Hospital and research laboratories spin cell cultures and blood in tubes of mixed sizes. They need a removable four-bucket swinging-bucket rotor for their high-speed floor centrifuge, so that both tube sizes run together and pellets form squarely at the tips. We expect to need 600 rotors a year.

One person fits the rotor by hand, without tools or loose parts that could fall into the chamber. The tubes of one bucket must lift out together and stand on the bench. The rotor must also stand there with its buckets hung. Buckets must later accept a latched, sealed cover.

The centrifuge's hub is fixed. Heights count from its base plane. It is 32 mm across up to 70 mm, then a cone at 15 degrees to the axis narrows to 19 mm. Its toothed nose ends below 112 mm and drives the rotor through two opposed 4 mm pins at 103 mm. An axial M10 thread starts at 100 mm.

Tubes hold liquid of up to 1.2 g/ml. Opposite loads match within 10 g, but a full bucket may hang beside an empty one. Running temperature is 2 to 40 °C. Cleaning is by mild detergent, 70% ethanol and autoclave at 121 °C.

| Item | Target or limit |
|---|---|
| Speed, set by the drive | 5,300 rpm |
| Field at every tube tip | at least 5,500 × g |
| Tubes in one mixed run | at least 12 of 50 ml and 32 of 15 ml |
| 50 ml tube | 29.3 × 115 mm, cone 15 mm; guide hole 30.2 to 31 mm |
| 15 ml tube | 16.9 × 120 mm, cone 22 mm; guide hole 17.2 to 17.5 mm |
| Bucket must also pass | microplate, 127.76 × 85.48 mm |
| Swing | free from upright to level |
| Chamber | 500 mm across, 225 mm high, nothing below the base plane |
| Mass, complete and empty | at most 15 kg |
| Hand torque to withstand | 10 N m |
| Grip on a tube set | at least 15 mm above the bucket |

**Design reasoning**

**What 5,300 rpm does to a bucket**

1. **Design load: 55 kN per pivot.** The speed is 555 rad/s. I expect a bucket of about 1.14 kg, carrying 0.85 kg of tubes, liquid and rack, with their mass centred about 163 mm out. The pull is 1.99 × 555² × 0.163 = 100 kN, or 50 kN per pivot. An empty bucket still pulls about 58 kN. A full bucket beside an empty one is therefore a load case of its own.

**Fitting four buckets round one hub**

2. **Rectangular buckets.** A round cavity that passes the microplate's diagonal needs 154 mm. With two 4.5 mm walls and two 14 mm pivot pockets, that bucket is 191 mm long. A rectangular cavity of 135 × 106 mm passes the plate in a bucket 172 mm long, so the bays between the arms stay narrow.

3. **Pivot axes 139 mm from the rotor's axis.** Tube tips sit 64 mm (15 ml) and 67 mm (50 ml) below the pivots. Swung level, the nearest tip is at 203 mm: 555² × 0.203 / 9.81 = 6,370 × g. The bucket's outside reaches 223.9 mm.

**Holding 55 kN on a short journal**

4. **One steel bar through each head of the yoke, with a slanted journal for each neighbouring bucket.** The alternative is a separate stub per journal. In a seat 27 mm across and 30 mm deep, direct pressure is 68 MPa and prying adds 6 × 55,000 × 21.75 / (27 × 30²) = 295 MPa at the mouth. In one bar the sideways pulls of equal buckets cancel. Their outward pull, 2 × 55 × 0.707 = 78 kN, spreads over about 32 × 48 mm, or 50 MPa before the bar's own pull.

5. **Journals 27 mm across and 13.5 mm proud, in 17-4PH aged to H900.** Just inside the head, where the root fillet is 29.1 mm across, nominal bending is 55,000 × 9.75 / 2,430 = 221 MPa. The R8 root raises this locally. The journals stay inside the 32 mm bar's outline, so the finished pin slides through its seat.

6. **A slanted M8 screw locates each bar.** Full beside empty leaves (50 − 29) × 0.707 = 15 kN along the bar. Seat friction at 0.15 holds about 8 kN. The screw's 33 mm² core takes the rest at about 195 MPa.

**Keeping the yoke tight while it stretches**

7. **A cross-shaped yoke in 7075.** Its arms are 16 mm wide and 60 mm high. At the shallow dimples that give passing bucket corners more room, 890 mm² remains: 78 kN gives 88 MPa before the heads and pins add their own pull. The heads are scooped above and below a 15 mm ledge to shed mass at the rim.

8. **The yoke grips the stem only above the drive cone.** A 12 mm land has 0.07 mm interference on a 40 mm shank. Below it the bore is 41 mm, so the yoke neither squeezes the cone at rest nor releases it at speed.

9. **A disc spring under the clamping nut.** At about 100 MPa the yoke thins by 0.33 × 100 / 71,000 × 60 = 0.03 mm. A plain nut stretches the stem only about 0.02 mm, so its clamp could vanish. A 50 mm spring squeezed 0.8 mm gives about 11 kN and loses only some 0.4 kN.

**Fixing it by hand**

10. **A captive M10 screw under a 55 mm knob.** It travels 12 mm, or eight turns. A ring pressed on the screw lands on the stem when tight and stops under the nut's roof when loose. At 4 N m the preload is roughly 4 / (0.2 × 0.010) = 2 kN. The cone is greased: tan 15° is 0.27, which dry aluminium can exceed in friction and so lock.

**Carrying tubes at 6,000 × g**

11. **Separate the load from the guiding.** A glass-filled base holds each tube's whole cone. Three thin tiers above only keep tubes upright. A one-piece rack 55.5 mm high, parted at mid-height with 0.7° draft, would open a 17.25 mm hole to 17.93 mm, past the 17.5 limit. An 18.5 mm tier opens it to 17.48 mm.

12. **A U-shaped handle ties the set together.** Its strap passes under the base and barbs inside its legs hold the tiers. Pinching the tabs sets the barbs deeper; spreading them frees the tiers.

**How each piece is made**

- Yoke (600 a year) and buckets (2,400): forged 7075, the yoke aged to T73 and the buckets to T6, milled all over, anodised. A laser marks the warning on the yoke's arms. Buckets are matched by weight in fours.
- Stem: turned 7075-T6, with cone and bore in one chucking.
- Pivot pins (2,400): turned, journals cut in a slanted fixture, aged, ground.
- Collar: turned 6061-T6. Housing, screw and thrust ring: turned 303 stainless.
- Knob: PP-GF30 moulded over the screw.
- Handles and bases: moulded PP-GF30. Tiers: moulded PP, parted at half height.
- Bought: two 4 × 14 dowels, four M8 × 20 button screws, one disc spring 50 × 25.4 × 3.

**Order of assembly**

1. Press the dowels into the stem.
2. Warm the yoke to 110 °C. Its bore grows 40 × 23.5 × 10⁻⁶ × 90 = 0.085 mm, which clears the shank by only 0.015 mm, so it must stay hot until it is seated. Slide in the pivot pins and set their lock screws with thread locker.
3. Lower the warm yoke onto the stem. Add collar and disc spring.
4. Pass the screw, with its knob, through the housing and press on the thrust ring.
5. Tighten the housing on the stem. Balance the rotor.
6. Hang four matched buckets.
7. Slide a base into each handle, snap on three tiers, and load like opposite like.

**Against the brief**

| Target | Verdict |
|---|---|
| 5,300 rpm | To be tested: overspeed and cycle tests before release |
| 5,500 × g at tips | Met: 6,370 at the nearest tip |
| 12 and 32 tubes | Met: 14 and 36 |
| Guide holes | Both to be tested on moulded parts, and the mould's cores corrected to suit. 50 ml: 30.3 to 30.53 mm as drawn, 0.1 mm inside the lower limit, which PP's uneven shrinkage can use up. 15 ml: 17.25 to 17.48 mm as drawn, only 0.02 mm inside the limit. Both before the lead-ins |
| Microplate | Met: about 0.8 mm clear at its corners |
| Swing, upright to level | Met: also 13.7° inward; no hard stop at level |
| Full bucket beside an empty one | To be tested: 15 kN along the pin, held by friction and the lock screw |
| Chamber | Met: 448 mm swept; 201.5 mm high with the screw raised; buckets 2.1 mm above the base plane |
| 15 kg | Met: 12.8 kg |
| 10 N m | To be tested: about 95 MPa shear in the screw's core if the thread took it all |
| 15 mm grip | Met: 22 mm |
| Standing on the bench | Met: rotor on its 98 mm foot, tube set on a flat of about 51 × 92 mm |
| Hand fitting, no loose parts | Met: captive screw |
| Later cover | Bevel and latch slots provided; the cover must still be drawn, to show that it clears the arms over tubes 30 mm above the rim; sealing to be tested |
| Cleaning and autoclave | Materials chosen for it; repeated cycles to be tested |
| 2 to 40 °C | At 40 °C and rest the pivot pins keep 0.02 − 32 × 12.7 × 10⁻⁶ × 20 = 0.012 mm of their fit; loaded plastic parts to be tested at 40 °C |
| Opposite loads within 10 g | To be tested on the drive: 0.010 × 555² × 0.163 = 0.5 kN sideways |

**Weak spots**

- Local stresses are estimates still to be tested: up to 250 MPa in the yoke, 300 MPa at the pocket roots and 750 MPa at the journal roots. All are below yield but high for repeated starts, so the rotor needs a limited life. Its number of starts isn't set yet and must be worked out before release.
- The pivot pins' 0.02 mm fit would already bring heads of T6 near their threshold for stress corrosion. It must not be tightened. A crack there could burst the rotor, so the yoke is aged to T73, which resists such cracking far better than T6 but costs 10 to 15% of its strength; the overspeed and cycle tests must use that temper. The stem is still T6, and its 4 mm dowels sit in 3.97 mm holes, a far tighter fit for their size. Before release the holes must be opened to a light fit and the stem aged to T73.
- The bases' ribs may reach about 55 MPa at the sole's edge, close to what the plastic recovers from, and warmth and long runs lower that. These ribs must be thickened unless runs at 40 °C leave no lasting set.
- All four buckets must always be hung. A missing one leaves 35 kN along a pin: friction holds 5 kN, and the other 30 kN would shear the lock screw at about 900 MPa. The arms, pulled 33 mm off the root of their 16 mm part, would bend at 35,000 × 33 / 2,560 = 450 MPa, past the yield of T73, and the buckets' corners leave no room to widen them. Each arm of the yoke is therefore marked HANG ALL 4 BUCKETS, and the manual must carry the same warning, but neither prevents the failure, so this stays open. The buyer must say whether the centrifuge can refuse to start with buckets missing, even two opposite ones, which leave it balanced. If not, the pivots must move outward to make room for thicker arms, and the pins need a stronger lock. The letters stay within the anodised film, about 0.02 mm deep, so they cut no notch into the metal. A burst test with two opposite buckets off must show that the centrifuge's chamber holds the pieces.
- Buckets have domed bottoms, so they are loaded while hanging in the rotor.
- Bleach attacks the aluminium.

design.py (build123d, millimetres) builds the pieces and their assembly, and ends with product, the parts list, where each made piece names the folder of its shop programs. Its other words: bodies: what moves as one, the first standing still; joins: how the copies of a body hold; joints: a tree, each at 0 in the pose drawn; holds_by: the pair that keeps a setting, or hand, or load; stops: copies that meet at the end of a range; order: each copy with the way it comes from, and how far; show: about six seconds of the product at work; stands: false if it is held, hung or bolted down; mounted: what a wall, door or bench holds; comes_out: pulls right out; spins: how it spins; hosted: borne by the machine named in part_of; part_of: the larger machine; yearly: how many are made in a year; spec: the ratings, loads, sizes and flows of such a product; turn: leaves its place by turning.

FILE: design.py
"""Four-bucket swinging-bucket centrifuge rotor, 5300 rpm, with adapters for conical tubes of 50 and 15 ml."""
from functools import cache
from math import dist, hypot, radians, sin, sqrt, tan

from build123d import *


PIVOT_R, PIVOT_Z = 139, 87
BAYS = (45, 135, 225, 315)
BREAK = 0.5  # the usual chamfer
YOKE_FIT, PIN_FIT, RING_FIT = 0.07, 0.02, 0.04  # interference: the yoke's bore grows 0.04 at speed; the pins' is light, against stress corrosion

# Yoke: z = 0 is the plane of the pivots
YOKE_R, YOKE_H, ARM_W, HEAD_FACE = 195, 60, 16, 86.5
WAIST_R, NECK_R, NOSE_R, EDGE_R = 72, 25, 12, 5
SCOOP_AT, SCOOP_R, SCOOP_FILLET, LEDGE_H = 179, 67, 4, 15
LEDGE_HOLE_D, LEDGE_HOLE_AT = 4.5, 187
DIMPLE_AT, DIMPLE_L, DIMPLE_H, DIMPLE_DEPTH = 106, 26, 38, 1  # in the arms' flanks, where the buckets' corners pass
LAND_H, FREE_D = 12, 41  # the yoke grips the stem only above the drive cone, which so keeps its size at rest and at speed
WARNING, WARNING_SIZE, WARNING_AT, WARNING_DEPTH = "HANG ALL 4 BUCKETS", 5, 66, 0.02  # laser-marked along each arm, within the anodised film

# Pivot pin: one bar through each head, along z, with a journal slanted toward each bucket
SEAT_D, SEAT_AT = 32, 156.5
JOURNAL_D, JOURNAL_L, TIP_R = 27, 13.5, 2
ROOT_R, SHOULDER = 8, -7  # the root's fillet runs out 1 outside the head's face
KEY_TILT, KEY_AT, KEY_RECESS_D = 50, 30, 16  # the lock screw points at the pin's axis
KEY_D, KEY_L, KEY_HEAD_D, KEY_HEAD_H = 8, 20, 14, 4.4  # ISO 7380
KEY_HOLE_D, KEY_HOLE_L = 8.1, 7  # takes the screw's end

# Stem: z = 0 is the underside of its foot
FOOT_R, FOOT_H, FLARE_R, SHOULDER_R = 49, 6, 38, 30
SHOULDER_Z = PIVOT_Z - YOKE_H / 2
SHANK_D, SHANK_Z, STEM_Z = 40, 120, 153
STEM_THREAD, STEM_PITCH, STEM_THREAD_L = 24, 1.5, 28  # M24 x 1.5
HUB_D, HUB_Z, HUB_ANGLE, TEETH_D, TEETH_Z = 32, 70, 15, 19, 112  # takes the centrifuge's drive hub; the cone is kept greased, so that it lets go
CONE_Z = HUB_Z + (HUB_D - TEETH_D) / 2 / tan(radians(HUB_ANGLE))
DRIVE_D, DRIVE_L, DRIVE_HOLE_D, DRIVE_AT, DRIVE_Z = 4, 14, 3.97, 5.7, 103
GUIDE_D, CHAMBER_D, CHAMBER_Z = 10.5, 17, 135

# Collar, disc spring and housing, which clamp the yoke
COLLAR_Z, COLLAR_H, COLLAR_R, COLLAR_LIP_R, CUP_D = PIVOT_Z + YOKE_H / 2, 17.5, 32, 30, 55
RECESS_D, RECESS_H, WEB_D, CUP_Z, NEST_D, NEST_H = 40.2, 4, 25, 7.5, 50.4, 2.5  # the nest guides the disc spring
DISC_OD, DISC_ID, DISC_T, DISC_H = 50, 25.4, 3, 3.3  # DIN 2093 A50, 4.1 high when free, clamps with about 11 kN
HOUSING_Z, FLANGE_D, FLANGE_H = COLLAR_Z + CUP_Z + DISC_H, 53, 3.5
HEX_AF, HEX_D, HEX_Z, HEX_TURN = 36, 41, 25, -9
CROWN_D, CROWN_Z, NECK_D, NECK_H = 29, 32, 27, 2

# Tie-down: z = 0 is the floor of the stem's chamber
TIE_D, TIE_PITCH, TIE_TIP, TIE_THREAD_L, TRAVEL = 10, 1.5, -47, 18, 12  # M10 into the drive hub
BODY_D, TIE_TOP, KNURL_L, LOCK_D, LOCK_W = 13, 50, 16, 10, 3
RING_ID, RING_OD, RING_H, RING_BREAK = 11, 16.5, 9, 0.3
ROOF_Z, ROOF_D, RELIEF_D, RELIEF_W = CHAMBER_Z + RING_H + TRAVEL - HOUSING_Z, 13.2, 24.4, 3
KNOB_Z, KNOB_H, KNOB_R, KNOB_HUB_R, KNOB_HUB_H, KNOB_DISH_R = 28, 26.5, 27.5, 22, 12.5, 16
FLUTES, FLUTE_R, FLUTE_Z = 48, 1.2, 23

# Bucket: the origin is the middle of the pivot axis, which runs along y
RIM_Z, HALF_L, HALF_W, SIDE_SLOPE = 26, 86, 60, 0.1
END_FLAT, END_R, CORNER_Y, CORNER_R, RIDGE_R = 19.5, 10, 70, 16, 120
ROOM_L, ROOM_W, ROOM_R, MOUTH_H, MOUTH_ANGLE = 67.5, 53.5, 13, 9, 15
FLOOR_AT, FLOOR_R, FLOOR_T, FLOOR_FILLET = 218.4, 70, 5.5, 12
SLANT_Z, SLANT_ANGLE, BEVEL_AT, BEVEL_TURN, HEEL_R = -3, 12.5, 80, 38, 3
GROOVE_W, GROOVE_R = 38, 3
GROOVE_DEPTH, POCKET_D, FLARE = JOURNAL_L + 0.5, JOURNAL_D + 0.15, 10  # pockets and journals run on a dry graphite film
LATCH_W, LATCH_H, LATCH_Z, LATCH_R, LATCH_DEPTH = 18, 8.5, 12, 2.5, 3.5

# Adapters, in the bucket's axes
TIERS, TIER_H, BASE_Z, DRAFT, LEAD_IN = 3, 18.5, -40.5, 0.7, 0.6
SOLE_Z = -74.5  # the flat on which an adapter stands on the bench, about 50 x 90
BASE_WALL = 3  # deck, cups and the ribs that bear on the bucket's floor
CROSS_RIBS, CROSS_RIB_PITCH, CROSS_RIB_T = 5, 11.5, 3.8  # on each side of the strap; they bridge the sole under the 50 ml cups
TAB_W, TAB_T, TAB_AT, TAB_Z, TAB_R, GRIP, GRIP_Z = 19, 4, 44, 48, 6, 1, (29.5, 42)
HOOK, HOOK_W, HOOK_H, PLAY = 1.5, 8, 6, 0.15  # the top barbs, which hold the whole stack on the handle
LOW_HOOK = 0.5  # those of the lower tiers, where a leg is stiffer
CATCH = (2 * (HOOK + PLAY), HOOK_W + 4 * PLAY)
SLOT = (TAB_T + HOOK + 3 * PLAY, TAB_W + 4 * PLAY)  # a leg has room to spring outward
SLOTS = [(side * (TAB_AT - PLAY + SLOT[0] / 2), 0) for side in (-1, 1)]
HOLE_50, WALL_50 = 30.3, 2.5  # tube 50 hole
PLACES_50 = [(0, 0), (0, 46), (0, -46), *[(x, y) for x in (-29, 29) for y in (-23, 23)]]
RIM_50 = [(52.6, 0, 60), (51.8, 11, 10), (45.7, 33.5, 17.5), (0, 69, 17.5)]
HOLE_15, WALL_15, PITCH_15 = 17.25, 2.8, 24  # tube 15 hole
PLACES_15 = [(side * x, (k - (n - 1) / 2) * PITCH_15) for side in (-1, 1) for x, n in ((12, 5), (33, 4)) for k in range(n)]
RIM_15 = [(52.6, 0, RIDGE_R), (48.6, 40, 4), (26, 53.5, 2), (26, 66.5, 4)]
CONE_50, CONE_15 = (29.6, 5, 15, -67), (17, 4, 22, -64)  # the tube's tip: top and end diameter, length, z of its end

# Turned contours, as (radius, z) or (radius, z, corner radius)
STEM_OUTSIDE = [(STEM_THREAD / 2 - 1, STEM_Z), (STEM_THREAD / 2, STEM_Z - 1), (STEM_THREAD / 2, SHANK_Z), (SHANK_D / 2 - BREAK, SHANK_Z),
                ((SHANK_D + YOKE_FIT) / 2, SHANK_Z - 2), ((SHANK_D + YOKE_FIT) / 2, SHOULDER_Z), (SHOULDER_R, SHOULDER_Z), (FLARE_R, FOOT_H, 5),
                (FOOT_R, FOOT_H, 1.5), (FOOT_R, BREAK), (FOOT_R - BREAK, 0)]
DRIVE_HOLE = [(HUB_D / 2 + 2, 0), (HUB_D / 2, FOOT_H), (HUB_D / 2, HUB_Z), (TEETH_D / 2, CONE_Z)]
COLLAR_CUP = [(CUP_D / 2 + BREAK, COLLAR_H), (CUP_D / 2, COLLAR_H - BREAK), (CUP_D / 2, CUP_Z + NEST_H), (NEST_D / 2, CUP_Z + NEST_H),
              (NEST_D / 2, CUP_Z), (WEB_D / 2, CUP_Z)]
HOUSING_OUTSIDE = [(ROOF_D / 2, CROWN_Z), (CROWN_D / 2, CROWN_Z, 2), (CROWN_D / 2, HEX_Z), (HEX_AF / 2 - BREAK, HEX_Z),
                   (HEX_D / 2, HEX_Z - 2.5), (HEX_D / 2, FLANGE_H), (FLANGE_D / 2, FLANGE_H), (FLANGE_D / 2, 0)]
TIE_SHANK = [(TIE_D / 2 - 1, TIE_TIP), (TIE_D / 2, TIE_TIP + 1), (TIE_D / 2, -1), ((RING_ID + RING_FIT) / 2, 1),
             ((RING_ID + RING_FIT) / 2, RING_H), (BODY_D / 2, RING_H)]
JOURNAL = [(0, JOURNAL_L), (JOURNAL_D / 2, JOURNAL_L, TIP_R), (JOURNAL_D / 2, SHOULDER, ROOT_R), (2 * SEAT_D, SHOULDER)]

# Places whose z runs along a pin, or points out of the pin, the yoke or the bucket
ENDS = [Rot(0, 0, 0), Rot(0, 0, 180)]
PIN_PLACES = [Rot(0, 0, a - BAYS[0]) * Pos(SEAT_AT, 0) * Rot(90, 0, 0) for a in BAYS]
JOURNALS = [Rot(turn, 0, 0) * Pos(-SEAT_AT, 0) * Rot(0, -BAYS[0], 0) * Pos(PIVOT_R, 0, -HEAD_FACE) for turn in (0, 180)]
KEY = Rot(0, 0, -KEY_TILT) * Rot(0, 90, 0)
KEY_PLACES = [place * KEY * Pos(0, 0, KEY_AT) for place in PIN_PLACES]
FLANKS = [Rot(0, 0, a - BAYS[0]) * Pos(DIMPLE_AT, side * ARM_W / 2) * Rot(-side * 90, 0, 0) for a in BAYS for side in (-1, 1)]
SLANTS = [end * Pos(0, HALF_L, SLANT_Z) * Rot(-90 - SLANT_ANGLE, 0, 0) for end in ENDS]
BEVELS = [end * Rot(0, 0, side * BEVEL_TURN) * Pos(BEVEL_AT, 0, RIM_Z) * Rot(0, 45, 0) for end in ENDS for side in (-1, 1)]
UP = (Align.CENTER, Align.CENTER, Align.MIN)


def rounded(corners):
    """A face from its corners, (x, y) or (x, y, radius)."""
    with BuildSketch(mode=Mode.PRIVATE) as face:
        Polygon(*[corner[:2] for corner in corners], align=None)
        for x, y, *radius in corners:
            if radius:
                fillet(face.vertices().sort_by_distance((x, y))[0], *radius)
    return face.face()


def quartered(corners):
    """A face that is symmetric about both axes, from the corners of its first quarter."""
    half = corners + [(-x, y, r) for x, y, r in corners[::-1] if x]
    return rounded(half + [(x, -y, r) for x, y, r in half[::-1] if y])


def turned(corners):
    """A cutter or core, revolved about z."""
    return Solid.revolve(Plane.XZ * rounded(corners), 360, Axis.Z)


def drilled(d, depth):
    """A blind hole from z = 0 down, with the drill's point."""
    return turned([(0, 0), (0, -depth - 0.3 * d), (d / 2, -depth), (d / 2, 0)])


def yoke_outline():
    apex = ARM_W / sqrt(2)
    bay = rounded([(apex, 0, WAIST_R), (apex + HEAD_FACE, -HEAD_FACE, NECK_R), (YOKE_R, -HEAD_FACE),
                   (YOKE_R, HEAD_FACE), (apex + HEAD_FACE, HEAD_FACE, NECK_R)])
    with BuildSketch(mode=Mode.PRIVATE) as outline:
        Circle(YOKE_R)
        with PolarLocations(0, 4, BAYS[0]):
            add(bay, mode=Mode.SUBTRACT)
        fillet([v for v in outline.vertices() if hypot(v.X, v.Y) > YOKE_R - 1], NOSE_R)
    return outline.face()


@cache
def make_yoke():
    scoop = turned([(0, LEDGE_H / 2), (SCOOP_R, LEDGE_H / 2, SCOOP_FILLET), (SCOOP_R, YOKE_H), (0, YOKE_H)])
    with BuildPart() as dimple:
        with BuildSketch(Plane.XZ):
            with BuildLine():
                RadiusArc((0, -DIMPLE_DEPTH), (DIMPLE_L / 2, 0), -(DIMPLE_L**2 / 8 / DIMPLE_DEPTH + DIMPLE_DEPTH / 2))
                Polyline((DIMPLE_L / 2, 0), (DIMPLE_L / 2, 1), (0, 1), (0, -DIMPLE_DEPTH))
            make_face()
        revolve(axis=Axis.Z)
        scale(by=(1, DIMPLE_H / DIMPLE_L, 1), about=(0, 0, 0))
    with BuildPart() as yoke:
        extrude(yoke_outline(), YOKE_H / 2, both=True)
        with PolarLocations(SCOOP_AT + SCOOP_R, 4):
            add([scoop, scoop.rotate(Axis.X, 180)], mode=Mode.SUBTRACT)
        levels = yoke.edges().group_by(Axis.Z)
        fillet(levels[0] + levels[-1], EDGE_R)
        with Locations(*FLANKS):
            add(dimple, mode=Mode.SUBTRACT)
        with Locations((0, 0, YOKE_H / 2)):
            CounterSinkHole(SHANK_D / 2, SHANK_D / 2 + BREAK, YOKE_H, 90)
        with Locations(Rot(180, 0, 0) * Pos(0, 0, YOKE_H / 2)):
            CounterSinkHole(FREE_D / 2, FREE_D / 2 + BREAK, YOKE_H - LAND_H, 90)
        with PolarLocations(LEDGE_HOLE_AT, 4):
            Hole(LEDGE_HOLE_D / 2)
        with Locations(*PIN_PLACES):
            Cylinder(SEAT_D / 2, 2 * SCOOP_R, mode=Mode.SUBTRACT)
        with Locations(*KEY_PLACES):
            Cylinder(KEY_RECESS_D / 2, KEY_RECESS_D, align=UP, mode=Mode.SUBTRACT)
            Cylinder(KEY_D / 2, 2 * KEY_L, mode=Mode.SUBTRACT)
        with BuildSketch(Plane.XY.offset(YOKE_H / 2)):
            with PolarLocations(WARNING_AT, 4):
                Text(WARNING, WARNING_SIZE)
        extrude(amount=-WARNING_DEPTH, mode=Mode.SUBTRACT)
    return yoke.part


@cache
def make_pivot_pin():
    """The two buckets' sideways pulls cancel in the bar, and their outward pull bears on the seat's whole length."""
    with BuildPart() as pin:
        Cylinder((SEAT_D + PIN_FIT) / 2, 2 * SCOOP_R)
        with Locations(*JOURNALS):
            add(turned([*JOURNAL, (2 * SEAT_D, 2 * SEAT_D), (0, 2 * SEAT_D)]), mode=Mode.SUBTRACT)
        with Locations(KEY * Pos(0, 0, SEAT_D / 2 + 1)):
            add(drilled(KEY_HOLE_D, KEY_HOLE_L + 1), mode=Mode.SUBTRACT)
    return pin.part


@cache
def make_stem():
    chamber = [(TEETH_D / 2, TEETH_Z), (GUIDE_D / 2, TEETH_Z), (GUIDE_D / 2, CHAMBER_Z), (CHAMBER_D / 2, CHAMBER_Z), (CHAMBER_D / 2, STEM_Z)]
    with BuildPart() as stem:
        with BuildSketch(Plane.XZ):
            add(rounded(STEM_OUTSIDE + DRIVE_HOLE + chamber))
        revolve(axis=Axis.Z)
        with Locations(Plane.YZ.shift_origin((0, 0, DRIVE_Z))):
            Hole(DRIVE_HOLE_D / 2)
    return stem.part


def barrel():
    return Edge.make_three_point_arc((COLLAR_LIP_R, 0), (COLLAR_R, COLLAR_H / 2), (COLLAR_LIP_R, COLLAR_H))


@cache
def make_collar():
    with BuildPart() as collar:
        with BuildSketch(Plane.XZ):
            with BuildLine():
                add(barrel())
                Polyline(barrel() @ 1, *COLLAR_CUP, (WEB_D / 2, RECESS_H), (RECESS_D / 2, RECESS_H), (RECESS_D / 2, 0), barrel() @ 0)
            make_face()
        revolve(axis=Axis.Z)
    return collar.part


@cache
def make_housing():
    with BuildPart() as housing:
        with BuildSketch(Plane.XZ):
            add(rounded([*HOUSING_OUTSIDE, (ROOF_D / 2, 0)]))
            with Locations((NECK_D / 2, HEX_Z)):
                Rectangle(CROWN_D, NECK_H, align=Align.MIN, mode=Mode.SUBTRACT)
        revolve(axis=Axis.Z)
        Hole(STEM_THREAD / 2, ROOF_Z)
        with Locations((0, 0, ROOF_Z - RELIEF_W)):
            Cylinder(RELIEF_D / 2, RELIEF_W, align=UP, mode=Mode.SUBTRACT)
        with BuildSketch(Plane.XY.offset(FLANGE_H)):
            Circle(FLANGE_D / 2)
            RegularPolygon(HEX_AF / 2, 6, major_radius=False, mode=Mode.SUBTRACT)
        extrude(amount=HEX_Z, mode=Mode.SUBTRACT)
    return housing.part


@cache
def make_tie_down_screw():
    """The knurled head and its groove lock it in the knob; the ring's seat is knurled too."""
    with BuildPart() as screw:
        with BuildSketch(Plane.XZ):
            add(rounded([(0, TIE_TIP), *TIE_SHANK, (BODY_D / 2, TIE_TOP), (0, TIE_TOP)]))
            with Locations((LOCK_D / 2, TIE_TOP - (KNURL_L + LOCK_W) / 2)):
                Rectangle(BODY_D, LOCK_W, align=Align.MIN, mode=Mode.SUBTRACT)
        revolve(axis=Axis.Z)
        chamfer(screw.edges().sort_by(Axis.Z)[-1], BREAK)
    return screw.part


@cache
def make_thrust_ring():
    with BuildPart() as ring:
        Cylinder(RING_OD / 2, RING_H, align=UP)
        Hole(RING_ID / 2)
        chamfer(ring.edges().filter_by(GeomType.CIRCLE), RING_BREAK)
    return ring.part


@cache
def make_knob():
    hollow = [(10, 0), (10.5, 22, 2), (17.8, 22, 2), (18.3, 0)]
    hub = [(KNOB_HUB_R - 0.3, 0, 1), (KNOB_HUB_R, KNOB_HUB_H)]
    groove = [(KNOB_HUB_R + 0.2, 21.5, 0.5), (24, 21.5, 0.5), (24.2, KNOB_HUB_H)]
    rim = [(KNOB_R - 0.4, KNOB_HUB_H, 1.5), (KNOB_R, FLUTE_Z), (KNOB_R - 0.1, KNOB_H - 1.5, 1)]
    crown = [(KNOB_DISH_R + 0.3, KNOB_H), (KNOB_DISH_R, KNOB_H - 0.3), (0, KNOB_H - 0.3)]
    with BuildPart() as knob:
        with BuildSketch(Plane.XZ):
            add(rounded([(0, 0), *hollow, *hub, *groove, *rim, *crown]))
        revolve(axis=Axis.Z)
        with PolarLocations(KNOB_R + 0.2, FLUTES):
            Cone(FLUTE_R + 0.4, FLUTE_R, FLUTE_Z, align=UP, mode=Mode.SUBTRACT)
        add(Pos(0, 0, -KNOB_Z) * make_tie_down_screw(), mode=Mode.SUBTRACT)
    return knob.part


def bucket_outline():
    return quartered([(HALF_W, 0, RIDGE_R), (HALF_W - SIDE_SLOPE * CORNER_Y, CORNER_Y, CORNER_R), (END_FLAT, HALF_L, END_R)])


def room_outline(grow=0):
    outline = quartered([(ROOM_W, 0, RIDGE_R), (ROOM_W - SIDE_SLOPE * ROOM_L, ROOM_L, ROOM_R)])
    return Face(outline.outer_wire().offset_2d(grow)) if grow else outline


def dish(grow=0):
    """What lies above the bucket's floor: swung out, the floor is part of a ring about the rotor's axis."""
    with BuildPart(mode=Mode.PRIVATE) as ring:
        with BuildSketch(Plane.XY.offset(PIVOT_R)):
            with Locations((0, FLOOR_R - FLOOR_AT)):
                Circle(FLOOR_R + grow)
                Rectangle(2 * (FLOOR_R + grow), 1.2 * FLOOR_R, align=(Align.CENTER, Align.MIN))
        revolve(axis=Axis((0, 0, PIVOT_R), (1, 0, 0)), revolution_arc=180)
    return ring.part


def room(grow=0, top=RIM_Z, taper=0):
    """The bucket's cavity, which passes an SBS plate on its carrier."""
    with BuildPart(mode=Mode.PRIVATE) as cavity:
        extrude(Plane.XY.offset(top) * Rot(180, 0, 0) * room_outline(grow), top + FLOOR_AT - PIVOT_R + 1, taper=taper)
        add(dish(), mode=Mode.INTERSECT)
        fillet(cavity.faces().filter_by(GeomType.TORUS).edges(), FLOOR_FILLET)
    return cavity.part


def groove_outline():
    """Open at the bottom, it narrows to the pocket that hangs on a journal."""
    apex = (JOURNAL_D - POCKET_D) / 2 + POCKET_D / 2 / sin(radians(FLARE))
    half, knee = GROOVE_W / 2, apex - GROOVE_W / 2 / tan(radians(FLARE))
    return rounded([(half, -HALF_L), (half, knee, HALF_W), (0, apex, POCKET_D / 2), (-half, knee, HALF_W), (-half, -HALF_L)])


@cache
def make_bucket():
    with BuildPart() as groove:
        extrude(Plane.XZ.offset(HALF_L) * groove_outline(), GROOVE_DEPTH, both=True)
        fillet(groove.edges().group_by(Axis.Y)[-1].sort_by(Axis.Z)[1:], GROOVE_R)
    with BuildPart() as bucket:
        extrude(Pos(0, 0, RIM_Z) * bucket_outline(), -FLOOR_AT)
        add(dish(FLOOR_T), mode=Mode.INTERSECT)
        with Locations(*SLANTS, *BEVELS):
            Box(2 * HALF_L, 2 * HALF_L, HALF_W, align=UP, mode=Mode.SUBTRACT)
        fillet(bucket.faces().filter_by(GeomType.TORUS).edges(), HEEL_R)
        add(room(), mode=Mode.SUBTRACT)
        mouth = Plane.XY.offset(RIM_Z) * Rot(180, 0, 0) * room_outline(MOUTH_H * tan(radians(MOUTH_ANGLE)))
        extrude(mouth, 2 * MOUTH_H, taper=MOUTH_ANGLE, mode=Mode.SUBTRACT)
        with Locations(*ENDS):
            add(groove, mode=Mode.SUBTRACT)
        # Catches for the latches of an aerosol cover
        with BuildSketch(*[end * Location(Plane.YZ.offset(HALF_W)) for end in ENDS]):
            with Locations((0, LATCH_Z)):
                RectangleRounded(LATCH_W, LATCH_H, LATCH_R)
        extrude(amount=-LATCH_DEPTH, mode=Mode.SUBTRACT)
    return bucket.part


def tier(rim, places, hole, wall):
    """Rings round the tubes, bridged to their neighbours, in a rim with two slots for the handle's legs. It is alike from both sides."""
    outline, catches = quartered(rim), [(side * TAB_AT, 0, TIER_H / 2 - HOOK_H - BREAK) for side in (-1, 1)]
    with BuildSketch() as cells:
        offset(outline, -wall)
        with Locations(*places):
            Circle(hole / 2 + wall, mode=Mode.SUBTRACT)
        for a, b in [(Vector(a), Vector(b)) for a in places for b in places if a < b]:
            if (a - b).length < hole + 3 * wall:
                SlotCenterPoint((a + b) / 2, a, wall, mode=Mode.SUBTRACT)
        with Locations(*SLOTS):
            Rectangle(SLOT[0] + 4 * HOOK, SLOT[1] + 2 * wall, mode=Mode.SUBTRACT)
    with BuildPart() as part:
        with BuildSketch():
            add(outline)
            add([Face(cell.outer_wire().offset_2d(-BREAK).offset_2d(BREAK)) for cell in cells.faces() if cell.area > 2 * wall**2], mode=Mode.SUBTRACT)
            with Locations(*places):
                Circle(hole / 2, mode=Mode.SUBTRACT)
            with Locations(*SLOTS):
                Rectangle(*SLOT, mode=Mode.SUBTRACT)
        extrude(amount=TIER_H / 2)
        with Locations(*catches):
            Box(*CATCH, TIER_H, align=UP, mode=Mode.SUBTRACT)
        draft(part.faces() - part.faces().filter_by(Axis.Z), Plane.XY, DRAFT)
        chamfer([edge for edge in part.edges().group_by(Axis.Z)[-1] if edge.is_closed], LEAD_IN)
        mirror(about=Plane.XY)
    return part.part


@cache
def make_tier_50():
    return tier(RIM_50, PLACES_50, HOLE_50, WALL_50)


@cache
def make_tier_15():
    return tier(RIM_15, PLACES_15, HOLE_15, WALL_15)


def strap(depth):
    """The room between the handle's legs (depth 0), or that with the handle (depth TAB_T)."""
    half, radius, centre = TAB_AT + depth, FLOOR_R - BREAK - TAB_T + depth, PIVOT_R + FLOOR_R - FLOOR_AT
    knee = centre - sqrt(radius**2 - half**2)
    with BuildSketch(mode=Mode.PRIVATE) as face:
        with BuildLine():
            ThreePointArc((-half, knee), (0, centre - radius), (half, knee))
            Polyline((half, knee), (half, TAB_Z + 1), (-half, TAB_Z + 1), (-half, knee))
        make_face()
        fillet(face.vertices().group_by(Axis.Y)[0], 7 + depth)
        split(bisect_by=Plane.ZX.offset(SOLE_Z + BREAK + TAB_T - depth))
    return face.face()


def barb(x, z, proud):
    return rounded([(x, z), (x + proud, z), (x + proud, z + 0.6), (x, z + 3.5 * abs(proud))])


@cache
def make_handle():
    """Barbs inside the legs hold the tiers: pinching the tabs sets them deeper, spreading the tabs frees them.
    Outside, a rib props each leg in the base's slot, and two more are the grip."""
    back = TAB_AT + TAB_T
    with BuildPart() as handle:
        with BuildSketch(Plane.XZ):
            add(strap(TAB_T))
            add(strap(0), mode=Mode.SUBTRACT)
            add([barb(back, BASE_Z - 1.5, HOOK + PLAY), *[barb(back, z, GRIP) for z in GRIP_Z]])
            mirror(about=Plane.YZ)
        extrude(amount=TAB_W / 2)
        with BuildSketch(Plane.XZ):
            add([barb(TAB_AT, BASE_Z + k * TIER_H - HOOK_H, -HOOK if k == TIERS else -LOW_HOOK) for k in range(1, TIERS + 1)])
            mirror(about=Plane.YZ)
        extrude(amount=HOOK_W / 2)
        draft(handle.faces() - handle.faces().filter_by(Axis.Y), Plane.XZ, DRAFT)
        mirror(about=Plane.XZ)
        with BuildSketch(Plane.YZ):
            with Locations((0, TAB_Z)):
                RectangleRounded(TAB_W, FLOOR_AT, TAB_R, align=(Align.CENTER, Align.MAX))
        extrude(amount=HALF_W, both=True, mode=Mode.INTERSECT)
    return handle.part


def base(places, hole, top_d, end_d, length, end_z, cross=()):
    """A deck with a cup for each tube's whole cone, on ribs that fit the bucket's floor. The handle's strap lies in a groove under it."""
    seat = rounded([(0, end_z), (end_d / 2, end_z), (top_d / 2, end_z + length), (hole / 2 + 0.2, BASE_Z), (0, BASE_Z)])
    cup = split(offset(seat, BASE_WALL, kind=Kind.INTERSECTION), Plane.YZ)
    columns = sorted({x for x, y in places})
    braces = [(a, b) for a in places for b in places if a[0] < b[0] and dist(a, b) < 1.5 * hole]
    braces += [((x, y), (2 * x, y)) for x, y in places if abs(x) == columns[-1]]
    ribs = [((-ROOM_W, y), (ROOM_W, y), CROSS_RIB_T) for y in cross] or [(a, b, BASE_WALL) for a, b in braces]
    ribs += [((x, -ROOM_L), (x, ROOM_L), BASE_WALL) for x in columns]
    with BuildSketch(Plane.XY.offset(SOLE_Z)) as cells:
        add(room_outline(-BREAK - BASE_WALL))
        for a, b, thickness in ribs:
            SlotCenterPoint((Vector(a) + Vector(b)) / 2, a, thickness, mode=Mode.SUBTRACT)
        with Locations(*SLOTS):
            Rectangle(SLOT[0] + 2 * BASE_WALL + HOOK, SLOT[1] + 2 * BASE_WALL, mode=Mode.SUBTRACT)
    with BuildPart() as cores:
        extrude(cells.sketch.faces().filter_by(lambda cell: cell.area > 4 * BASE_WALL**2), BASE_Z - BASE_WALL - SOLE_Z, dir=(0, 0, 1), taper=DRAFT)
        with Locations(*places):
            add(revolve(Plane.XZ * cup, Axis.Z, mode=Mode.PRIVATE), mode=Mode.SUBTRACT)
    with BuildPart() as groove:
        with BuildSketch(Plane.XY.offset(BASE_Z)):
            Rectangle(2 * SLOTS[1][0] + SLOT[0], SLOT[1])
        extrude(amount=SOLE_Z - BASE_Z)
        draft(groove.faces() - groove.faces().filter_by(Axis.Z), Plane.XY.offset(BASE_Z), DRAFT)
        with BuildSketch(Plane.XZ):
            add(strap(0))
            with Locations((0, BASE_Z)):
                Trapezoid(2 * (TAB_AT - PLAY), HALF_W, 90 - DRAFT, rotation=180, align=(Align.CENTER, Align.MIN), mode=Mode.INTERSECT)
        extrude(amount=TAB_W, both=True, mode=Mode.SUBTRACT)
        # Ways for the barbs
        with BuildSketch(Plane.XY.offset(BASE_Z)):
            with GridLocations(2 * TAB_AT, 0, 2, 1):
                Rectangle(*CATCH)
        extrude(amount=SOLE_Z - BASE_Z, taper=-DRAFT)
    with BuildPart() as part:
        add(room(-BREAK, BASE_Z, DRAFT))
        split(bisect_by=Plane.XY.offset(SOLE_Z))
        add([cores, groove], mode=Mode.SUBTRACT)
        with Locations(*places):
            add(revolve(Plane.XZ * seat, Axis.Z, mode=Mode.PRIVATE), mode=Mode.SUBTRACT)
    return part.part


@cache
def make_base_50():
    return base(PLACES_50, HOLE_50, *CONE_50, [k * CROSS_RIB_PITCH for k in range(-CROSS_RIBS, CROSS_RIBS + 1) if k])


@cache
def make_base_15():
    return base(PLACES_15, HOLE_15, *CONE_15)


def dowel():
    with BuildPart() as pin:
        Cylinder(DRIVE_D / 2, DRIVE_L, align=UP)
        chamfer(pin.edges().filter_by(GeomType.CIRCLE), DRIVE_D / 10)
    return pin.part


def disc_spring():
    inner, outer = DISC_ID / 2, DISC_OD / 2
    return turned([(inner, DISC_H - DISC_T), (outer - BREAK, 0), (outer, 0), (outer, DISC_T), (inner + BREAK, DISC_H), (inner, DISC_H)])


def button_screw():
    with BuildPart() as screw:
        with BuildSketch(Plane.XZ):
            with BuildLine():
                Polyline((KEY_D * 3 / 8, KEY_HEAD_H), (0, KEY_HEAD_H), (0, -KEY_L), (KEY_D / 2 - 0.6, -KEY_L),
                         (KEY_D / 2, 0.6 - KEY_L), (KEY_D / 2, 0), (KEY_HEAD_D / 2, 0), (KEY_HEAD_D / 2, 0.8))
                RadiusArc((KEY_D * 3 / 8, KEY_HEAD_H), (KEY_HEAD_D / 2, 0.8), KEY_D)
            make_face()
        revolve(axis=Axis.Z)
        with BuildSketch(Plane.XY.offset(KEY_HEAD_H)):
            RegularPolygon(2.5, 6, major_radius=False)
        extrude(amount=-2.6, mode=Mode.SUBTRACT)
    return screw.part


LEVEL = Pos(0, 0, PIVOT_Z)
HUNG = [LEVEL * Rot(0, 0, a) * Pos(PIVOT_R, 0) for a in BAYS]
STACK = [Pos(0, 0, BASE_Z + (k + 0.5) * TIER_H) for k in range(TIERS)]

if __name__ == "__main__":
    drive_pin, lock_screw = dowel(), button_screw()
    assembly = Compound(children=[
        Location() * make_stem(),  # Stem-1
        LEVEL * make_yoke(),  # Yoke-1
        *[end * Pos(DRIVE_AT, 0, DRIVE_Z) * Rot(0, 90, 0) * drive_pin for end in ENDS],  # Drive pin
        *[LEVEL * place * make_pivot_pin() for place in PIN_PLACES],  # Pivot pin
        *[LEVEL * place * lock_screw for place in KEY_PLACES],  # Lock screw
        Pos(0, 0, COLLAR_Z) * make_collar(),  # Collar-1
        Pos(0, 0, COLLAR_Z + CUP_Z) * disc_spring(),  # Disc spring-1
        Pos(0, 0, HOUSING_Z) * Rot(0, 0, HEX_TURN) * make_housing(),  # Housing-1
        Pos(0, 0, CHAMBER_Z) * make_tie_down_screw(),  # Tie-down screw-1
        Pos(0, 0, CHAMBER_Z) * make_thrust_ring(),  # Thrust ring-1
        Pos(0, 0, CHAMBER_Z + KNOB_Z) * make_knob(),  # Knob-1
        *[place * make_bucket() for place in HUNG],  # Bucket
        *[place * make_handle() for place in HUNG],  # Handle
        *[place * make_base_15() for place in HUNG[::2]],  # Base 15
        *[place * make_base_50() for place in HUNG[1::2]],  # Base 50
        *[place * level * make_tier_15() for place in HUNG[::2] for level in STACK],  # Tier 15
        *[place * level * make_tier_50() for place in HUNG[1::2] for level in STACK],  # Tier 50
    ])

# Each adapter from the bottom up: handle, base, tiers
ADAPTERS = {n: [f"Handle-{n}", f"Base {ml}-{pair + 1}", *[f"Tier {ml}-{pair * TIERS + k + 1}" for k in range(TIERS)]]
            for n, ml, pair in ((1, 15, 0), (2, 50, 0), (3, 15, 1), (4, 50, 1))}
TURNS, HANG = 360 * TRAVEL / TIE_PITCH, 120
SWING_IN, SWING_OUT = -13.7, 90  # inward a bucket meets the arms; outward only the balance of forces ends its swing, and a hand could lift it further
KNOB_TURN = {"joint": "tie-down", "grip": "Knob-1", "at": [KNOB_R, 0, CHAMBER_Z + KNOB_Z + 18], "hold": "Yoke-1",
             "by": [["Thrust ring-1", "Stem-1"], "thread in the drive hub"], "source": "worked"}


def thread(male, d, pitch, start, end):
    return {"male": male, "d": d, "pitch": pitch, "from": [0, 0, start], "to": [0, 0, end]}


def put(copy, way=(0, 0, 1), travel=140):
    return {"put": [copy], "from": way, "travel": travel}


def weighed(joint, grip, at, hold):
    """An act at the fourth bucket that only weight resists."""
    return {"joint": joint, "grip": grip, "at": (HUNG[3] * Pos(at)).position, "hold": hold, "by": ["weight"], "source": "worked"}


def swung(angle):
    return {f"bucket {n}.turn": angle for n in ADAPTERS}


product = {
    "name": "Four-bucket swinging-bucket centrifuge rotor",
    "yearly": 600,
    "pieces": {
        "Yoke": {"folder": "yoke", "material": "aluminium 7075-T73", "finish": "#2b2b2e anodised"},
        "Stem": {"folder": "stem", "material": "aluminium 7075-T6", "finish": "aluminium",
                 "threads": [thread(True, STEM_THREAD, STEM_PITCH, STEM_Z, STEM_Z - STEM_THREAD_L)]},
        "Pivot pin": {"folder": "pivot_pin", "material": "stainless steel 17-4PH", "finish": "stainless steel"},
        "Collar": {"folder": "collar", "material": "aluminium 6061-T6", "finish": "aluminium"},
        "Housing": {"folder": "housing", "material": "stainless steel 303", "finish": "stainless steel",
                    "threads": [thread(False, STEM_THREAD, STEM_PITCH, 0, ROOF_Z - RELIEF_W)]},
        "Tie-down screw": {"folder": "tie_down_screw", "material": "stainless steel 303", "finish": "stainless steel",
                           "threads": [thread(True, TIE_D, TIE_PITCH, TIE_TIP, TIE_TIP + TIE_THREAD_L)]},
        "Thrust ring": {"folder": "thrust_ring", "material": "stainless steel 303", "finish": "stainless steel"},
        "Knob": {"folder": "knob", "material": "PP-GF30", "finish": "black plastic"},
        "Bucket": {"folder": "bucket", "material": "aluminium 7075-T6", "finish": "#17528f anodised aluminium"},
        "Handle": {"folder": "handle", "material": "PP-GF30", "finish": "black plastic"},
        "Base 15": {"folder": "base_15", "material": "PP-GF30", "finish": "black plastic"},
        "Base 50": {"folder": "base_50", "material": "PP-GF30", "finish": "black plastic"},
        "Tier 15": {"folder": "tier_15", "material": "PP", "finish": "#14a85e plastic"},
        "Tier 50": {"folder": "tier_50", "material": "PP", "finish": "black plastic"},
        "Drive pin": {"bought": f"hardened dowel pin ISO 8734 {DRIVE_D}x{DRIVE_L}", "material": "stainless steel 420", "finish": "stainless steel"},
        "Lock screw": {"bought": f"ISO7380 M{KEY_D}x{KEY_L}", "material": "stainless steel 316", "finish": "blackened steel"},  # set with thread locker
        "Disc spring": {"bought": "disc spring DIN 2093 A50", "material": "stainless spring steel 301"},
    },
    "part_of": "high-speed floor centrifuge",
    "bodies": {
        "rotor": ["Stem-1", "Yoke-1"],
        "tie-down": ["Tie-down screw-1", "Thrust ring-1", "Knob-1"],
        **{f"bucket {n}": [f"Bucket-{n}"] for n in ADAPTERS},
        **{f"adapter {n}": copies for n, copies in ADAPTERS.items()},
    },
    "joins": [
        ["Yoke-1", "Stem-1", "press"],  # the yoke is warmed to 110 C to take its pins and the stem
        *[[f"Drive pin-{n}", "Stem-1", "press"] for n in (1, 2)],
        *[[f"Pivot pin-{n}", "Yoke-1", "press"] for n in range(1, 5)],
        ["Thrust ring-1", "Tie-down screw-1", "press"],
        ["Knob-1", "Tie-down screw-1", "overmould"],
        *[[copy, handle, "snap"] for handle, pad, *tiers in ADAPTERS.values() for copy in tiers],
    ],
    "joints": [
        {"name": "tie-down", "type": "screw", "on": "rotor", "moves": "tie-down", "at": [0, 0, CHAMBER_Z], "axis": [0, 0, 1],
         "pitch": TIE_PITCH, "range": [0, TURNS], "hosted": True},
        *[{"name": f"bucket {n}", "type": "turn-slide", "on": "rotor", "moves": f"bucket {n}", "at": place.position, "axis": [0, 0, 1],
           "about": -place.y_axis.direction, "range": {"slide": [0, HANG], "turn": [SWING_IN, SWING_OUT]},
           "comes_out": True, "holds_by": "load"} for n, place in enumerate(HUNG, 1)],
        *[{"name": f"adapter {n}", "type": "slide", "on": f"bucket {n}", "moves": f"adapter {n}", "at": place.position, "axis": [0, 0, 1],
           "range": [0, HANG], "comes_out": True} for n, place in enumerate(HUNG, 1)],
    ],
    "stops": [
        {"joint": "tie-down", "at": 0, "between": ["Thrust ring-1", "Stem-1"]},
        {"joint": "tie-down", "at": TURNS, "between": ["Thrust ring-1", "Housing-1"]},
        *[{"joint": f"bucket {n}.slide", "at": 0, "between": [f"Bucket-{n}", f"Pivot pin-{n}"]} for n in ADAPTERS],
        *[{"joint": f"bucket {n}.turn", "at": SWING_IN, "between": [f"Bucket-{n}", "Yoke-1"]} for n in ADAPTERS],
        *[{"joint": f"adapter {n}", "at": 0, "between": [copies[1], f"Bucket-{n}"]} for n, copies in ADAPTERS.items()],
    ],
    "spins": {"axis": [0, 0, 1], "at": [0, 0, HUB_Z]},
    "stands": False, "mounted": ["Stem-1"],  # tied down on the hub in use; off the machine it stands on its foot
    "spec": {
        "size": [390, 390, 190], "grams": 12800, "range_c": [2, 121], "meets": ["water", "ethanol", "autoclave"],  # it runs at 2 to 40 C
        "rpm": 5300, "rcf": 6870,  # at the bucket's floor; the tips of tubes in these adapters reach 6300 to 6600
        "wetted": ["Bucket-1", "Tier 15-1", "Tier 50-1", "Base 15-1", "Base 50-1", "Handle-1"],  # by spills only
        "mates": [["Tier 50-3", "tube 50 hole"], ["Tier 15-3", "tube 15 hole"], ["Tie-down screw-1", "M10"]],  # the hub's thread
        "loads": [{"joint": "tie-down", "newton_metres": 10},
                  *[{"on": f"Pivot pin-{n}", "newtons": 55000, "way": (place * journal).x_axis.direction,
                     "at": (LEVEL * place * journal * Pos(0, 0, JOURNAL_L / 2)).position}
                    for n, place in enumerate(PIN_PLACES, 1) for journal in JOURNALS]],
        "acts": [
            {"act": "rotor onto hub", "mate": "drive hub", "from": TEETH_Z, "to": 0, "grip": "Yoke-1", "at": [90, ARM_W / 2, PIVOT_Z + 20], "by": ["weight"],
             "curve": [[TEETH_Z, -66], [2, -66], [0, 0]], "source": "worked"},  # without its buckets
            {"act": "rotor fix", **KNOB_TURN, "from": TURNS, "to": 0, "curve": [[TURNS, 30], [60, 40], [30, 1500], [0, 4000]]},
            {"act": "bucket hang", **weighed("bucket 4.slide", "Bucket-4", (HALF_W - 3, 25, RIM_Z - 5), "Stem-1"), "from": HANG, "to": 0,
             "curve": [[HANG, -14], [2, -14], [0, 0]]},
            {"act": "bucket swing", **weighed("bucket 4.turn", "Bucket-4", (5 - HALF_W, 30, RIM_Z), "Stem-1"), "from": 0, "to": 30,
             "curve": [[0, 0.4], [15, 2.1], [30, 3.6]]},
            {"act": "tube from hole", "mate": "tube 50", "from": 0, "to": 82, "hold": "Tier 50-3", "by": ["weight"],
             "curve": [[0, 0], [1, 0.8], [82, 0.7]], "source": "worked"},
            {"act": "lift", **weighed("adapter 4", "Handle-4", (TAB_AT + TAB_T / 2, 0, TAB_Z - 10), "Bucket-4"), "from": 0, "to": HANG,
             "curve": [[0, 0], [2, 3.3], [HANG, 3.3]]},
            {"act": "rotor release", **KNOB_TURN, "from": 0, "to": TURNS, "curve": [[0, 3000], [30, 1000], [60, 40], [TURNS, 30]]},
        ],
    },
    "order": [
        put("Stem-1"),
        *[put(f"Drive pin-{n}", end.x_axis.direction, 20) for n, end in enumerate(ENDS, 1)],
        {"group": "yoke", "steps": [
            put("Yoke-1"),
            *[put(f"Pivot pin-{n}", place.z_axis.direction, 110) for n, place in enumerate(PIN_PLACES, 1)],
            *[put(f"Lock screw-{n}", place.z_axis.direction, 35) for n, place in enumerate(KEY_PLACES, 1)]]},
        put("@yoke"), put("Collar-1"), put("Disc spring-1"),
        # the knob is moulded on the screw, not put on it; the housing is then screwed down until the disc spring is squeezed
        {"group": "tie-down", "steps": [put("Tie-down screw-1"), put("Knob-1"), put("Housing-1", [0, 0, -1]), put("Thrust ring-1", [0, 0, -1])]},
        put("@tie-down"),
        *[put(f"Bucket-{n}") for n in ADAPTERS],
        *[put(copy) for copies in ADAPTERS.values() for copy in copies],  # an adapter is snapped together on the bench and goes in whole
    ],
    "show": [
        {"move": {"tie-down": 360}, "seconds": 0.5},
        {"move": {"tie-down": 0}, "seconds": 0.5},
        {"move": {"spin": 360, **swung(SWING_OUT)}, "seconds": 1.8},
        {"move": {"spin": 1080}, "seconds": 1.5, "steady": True},
        {"move": {"spin": 1440, **swung(0)}, "seconds": 1.8},
        {"move": {"adapter 4": HANG}, "seconds": 0.7},
        {"move": {"adapter 4": 0}, "seconds": 0.7},
    ],
}
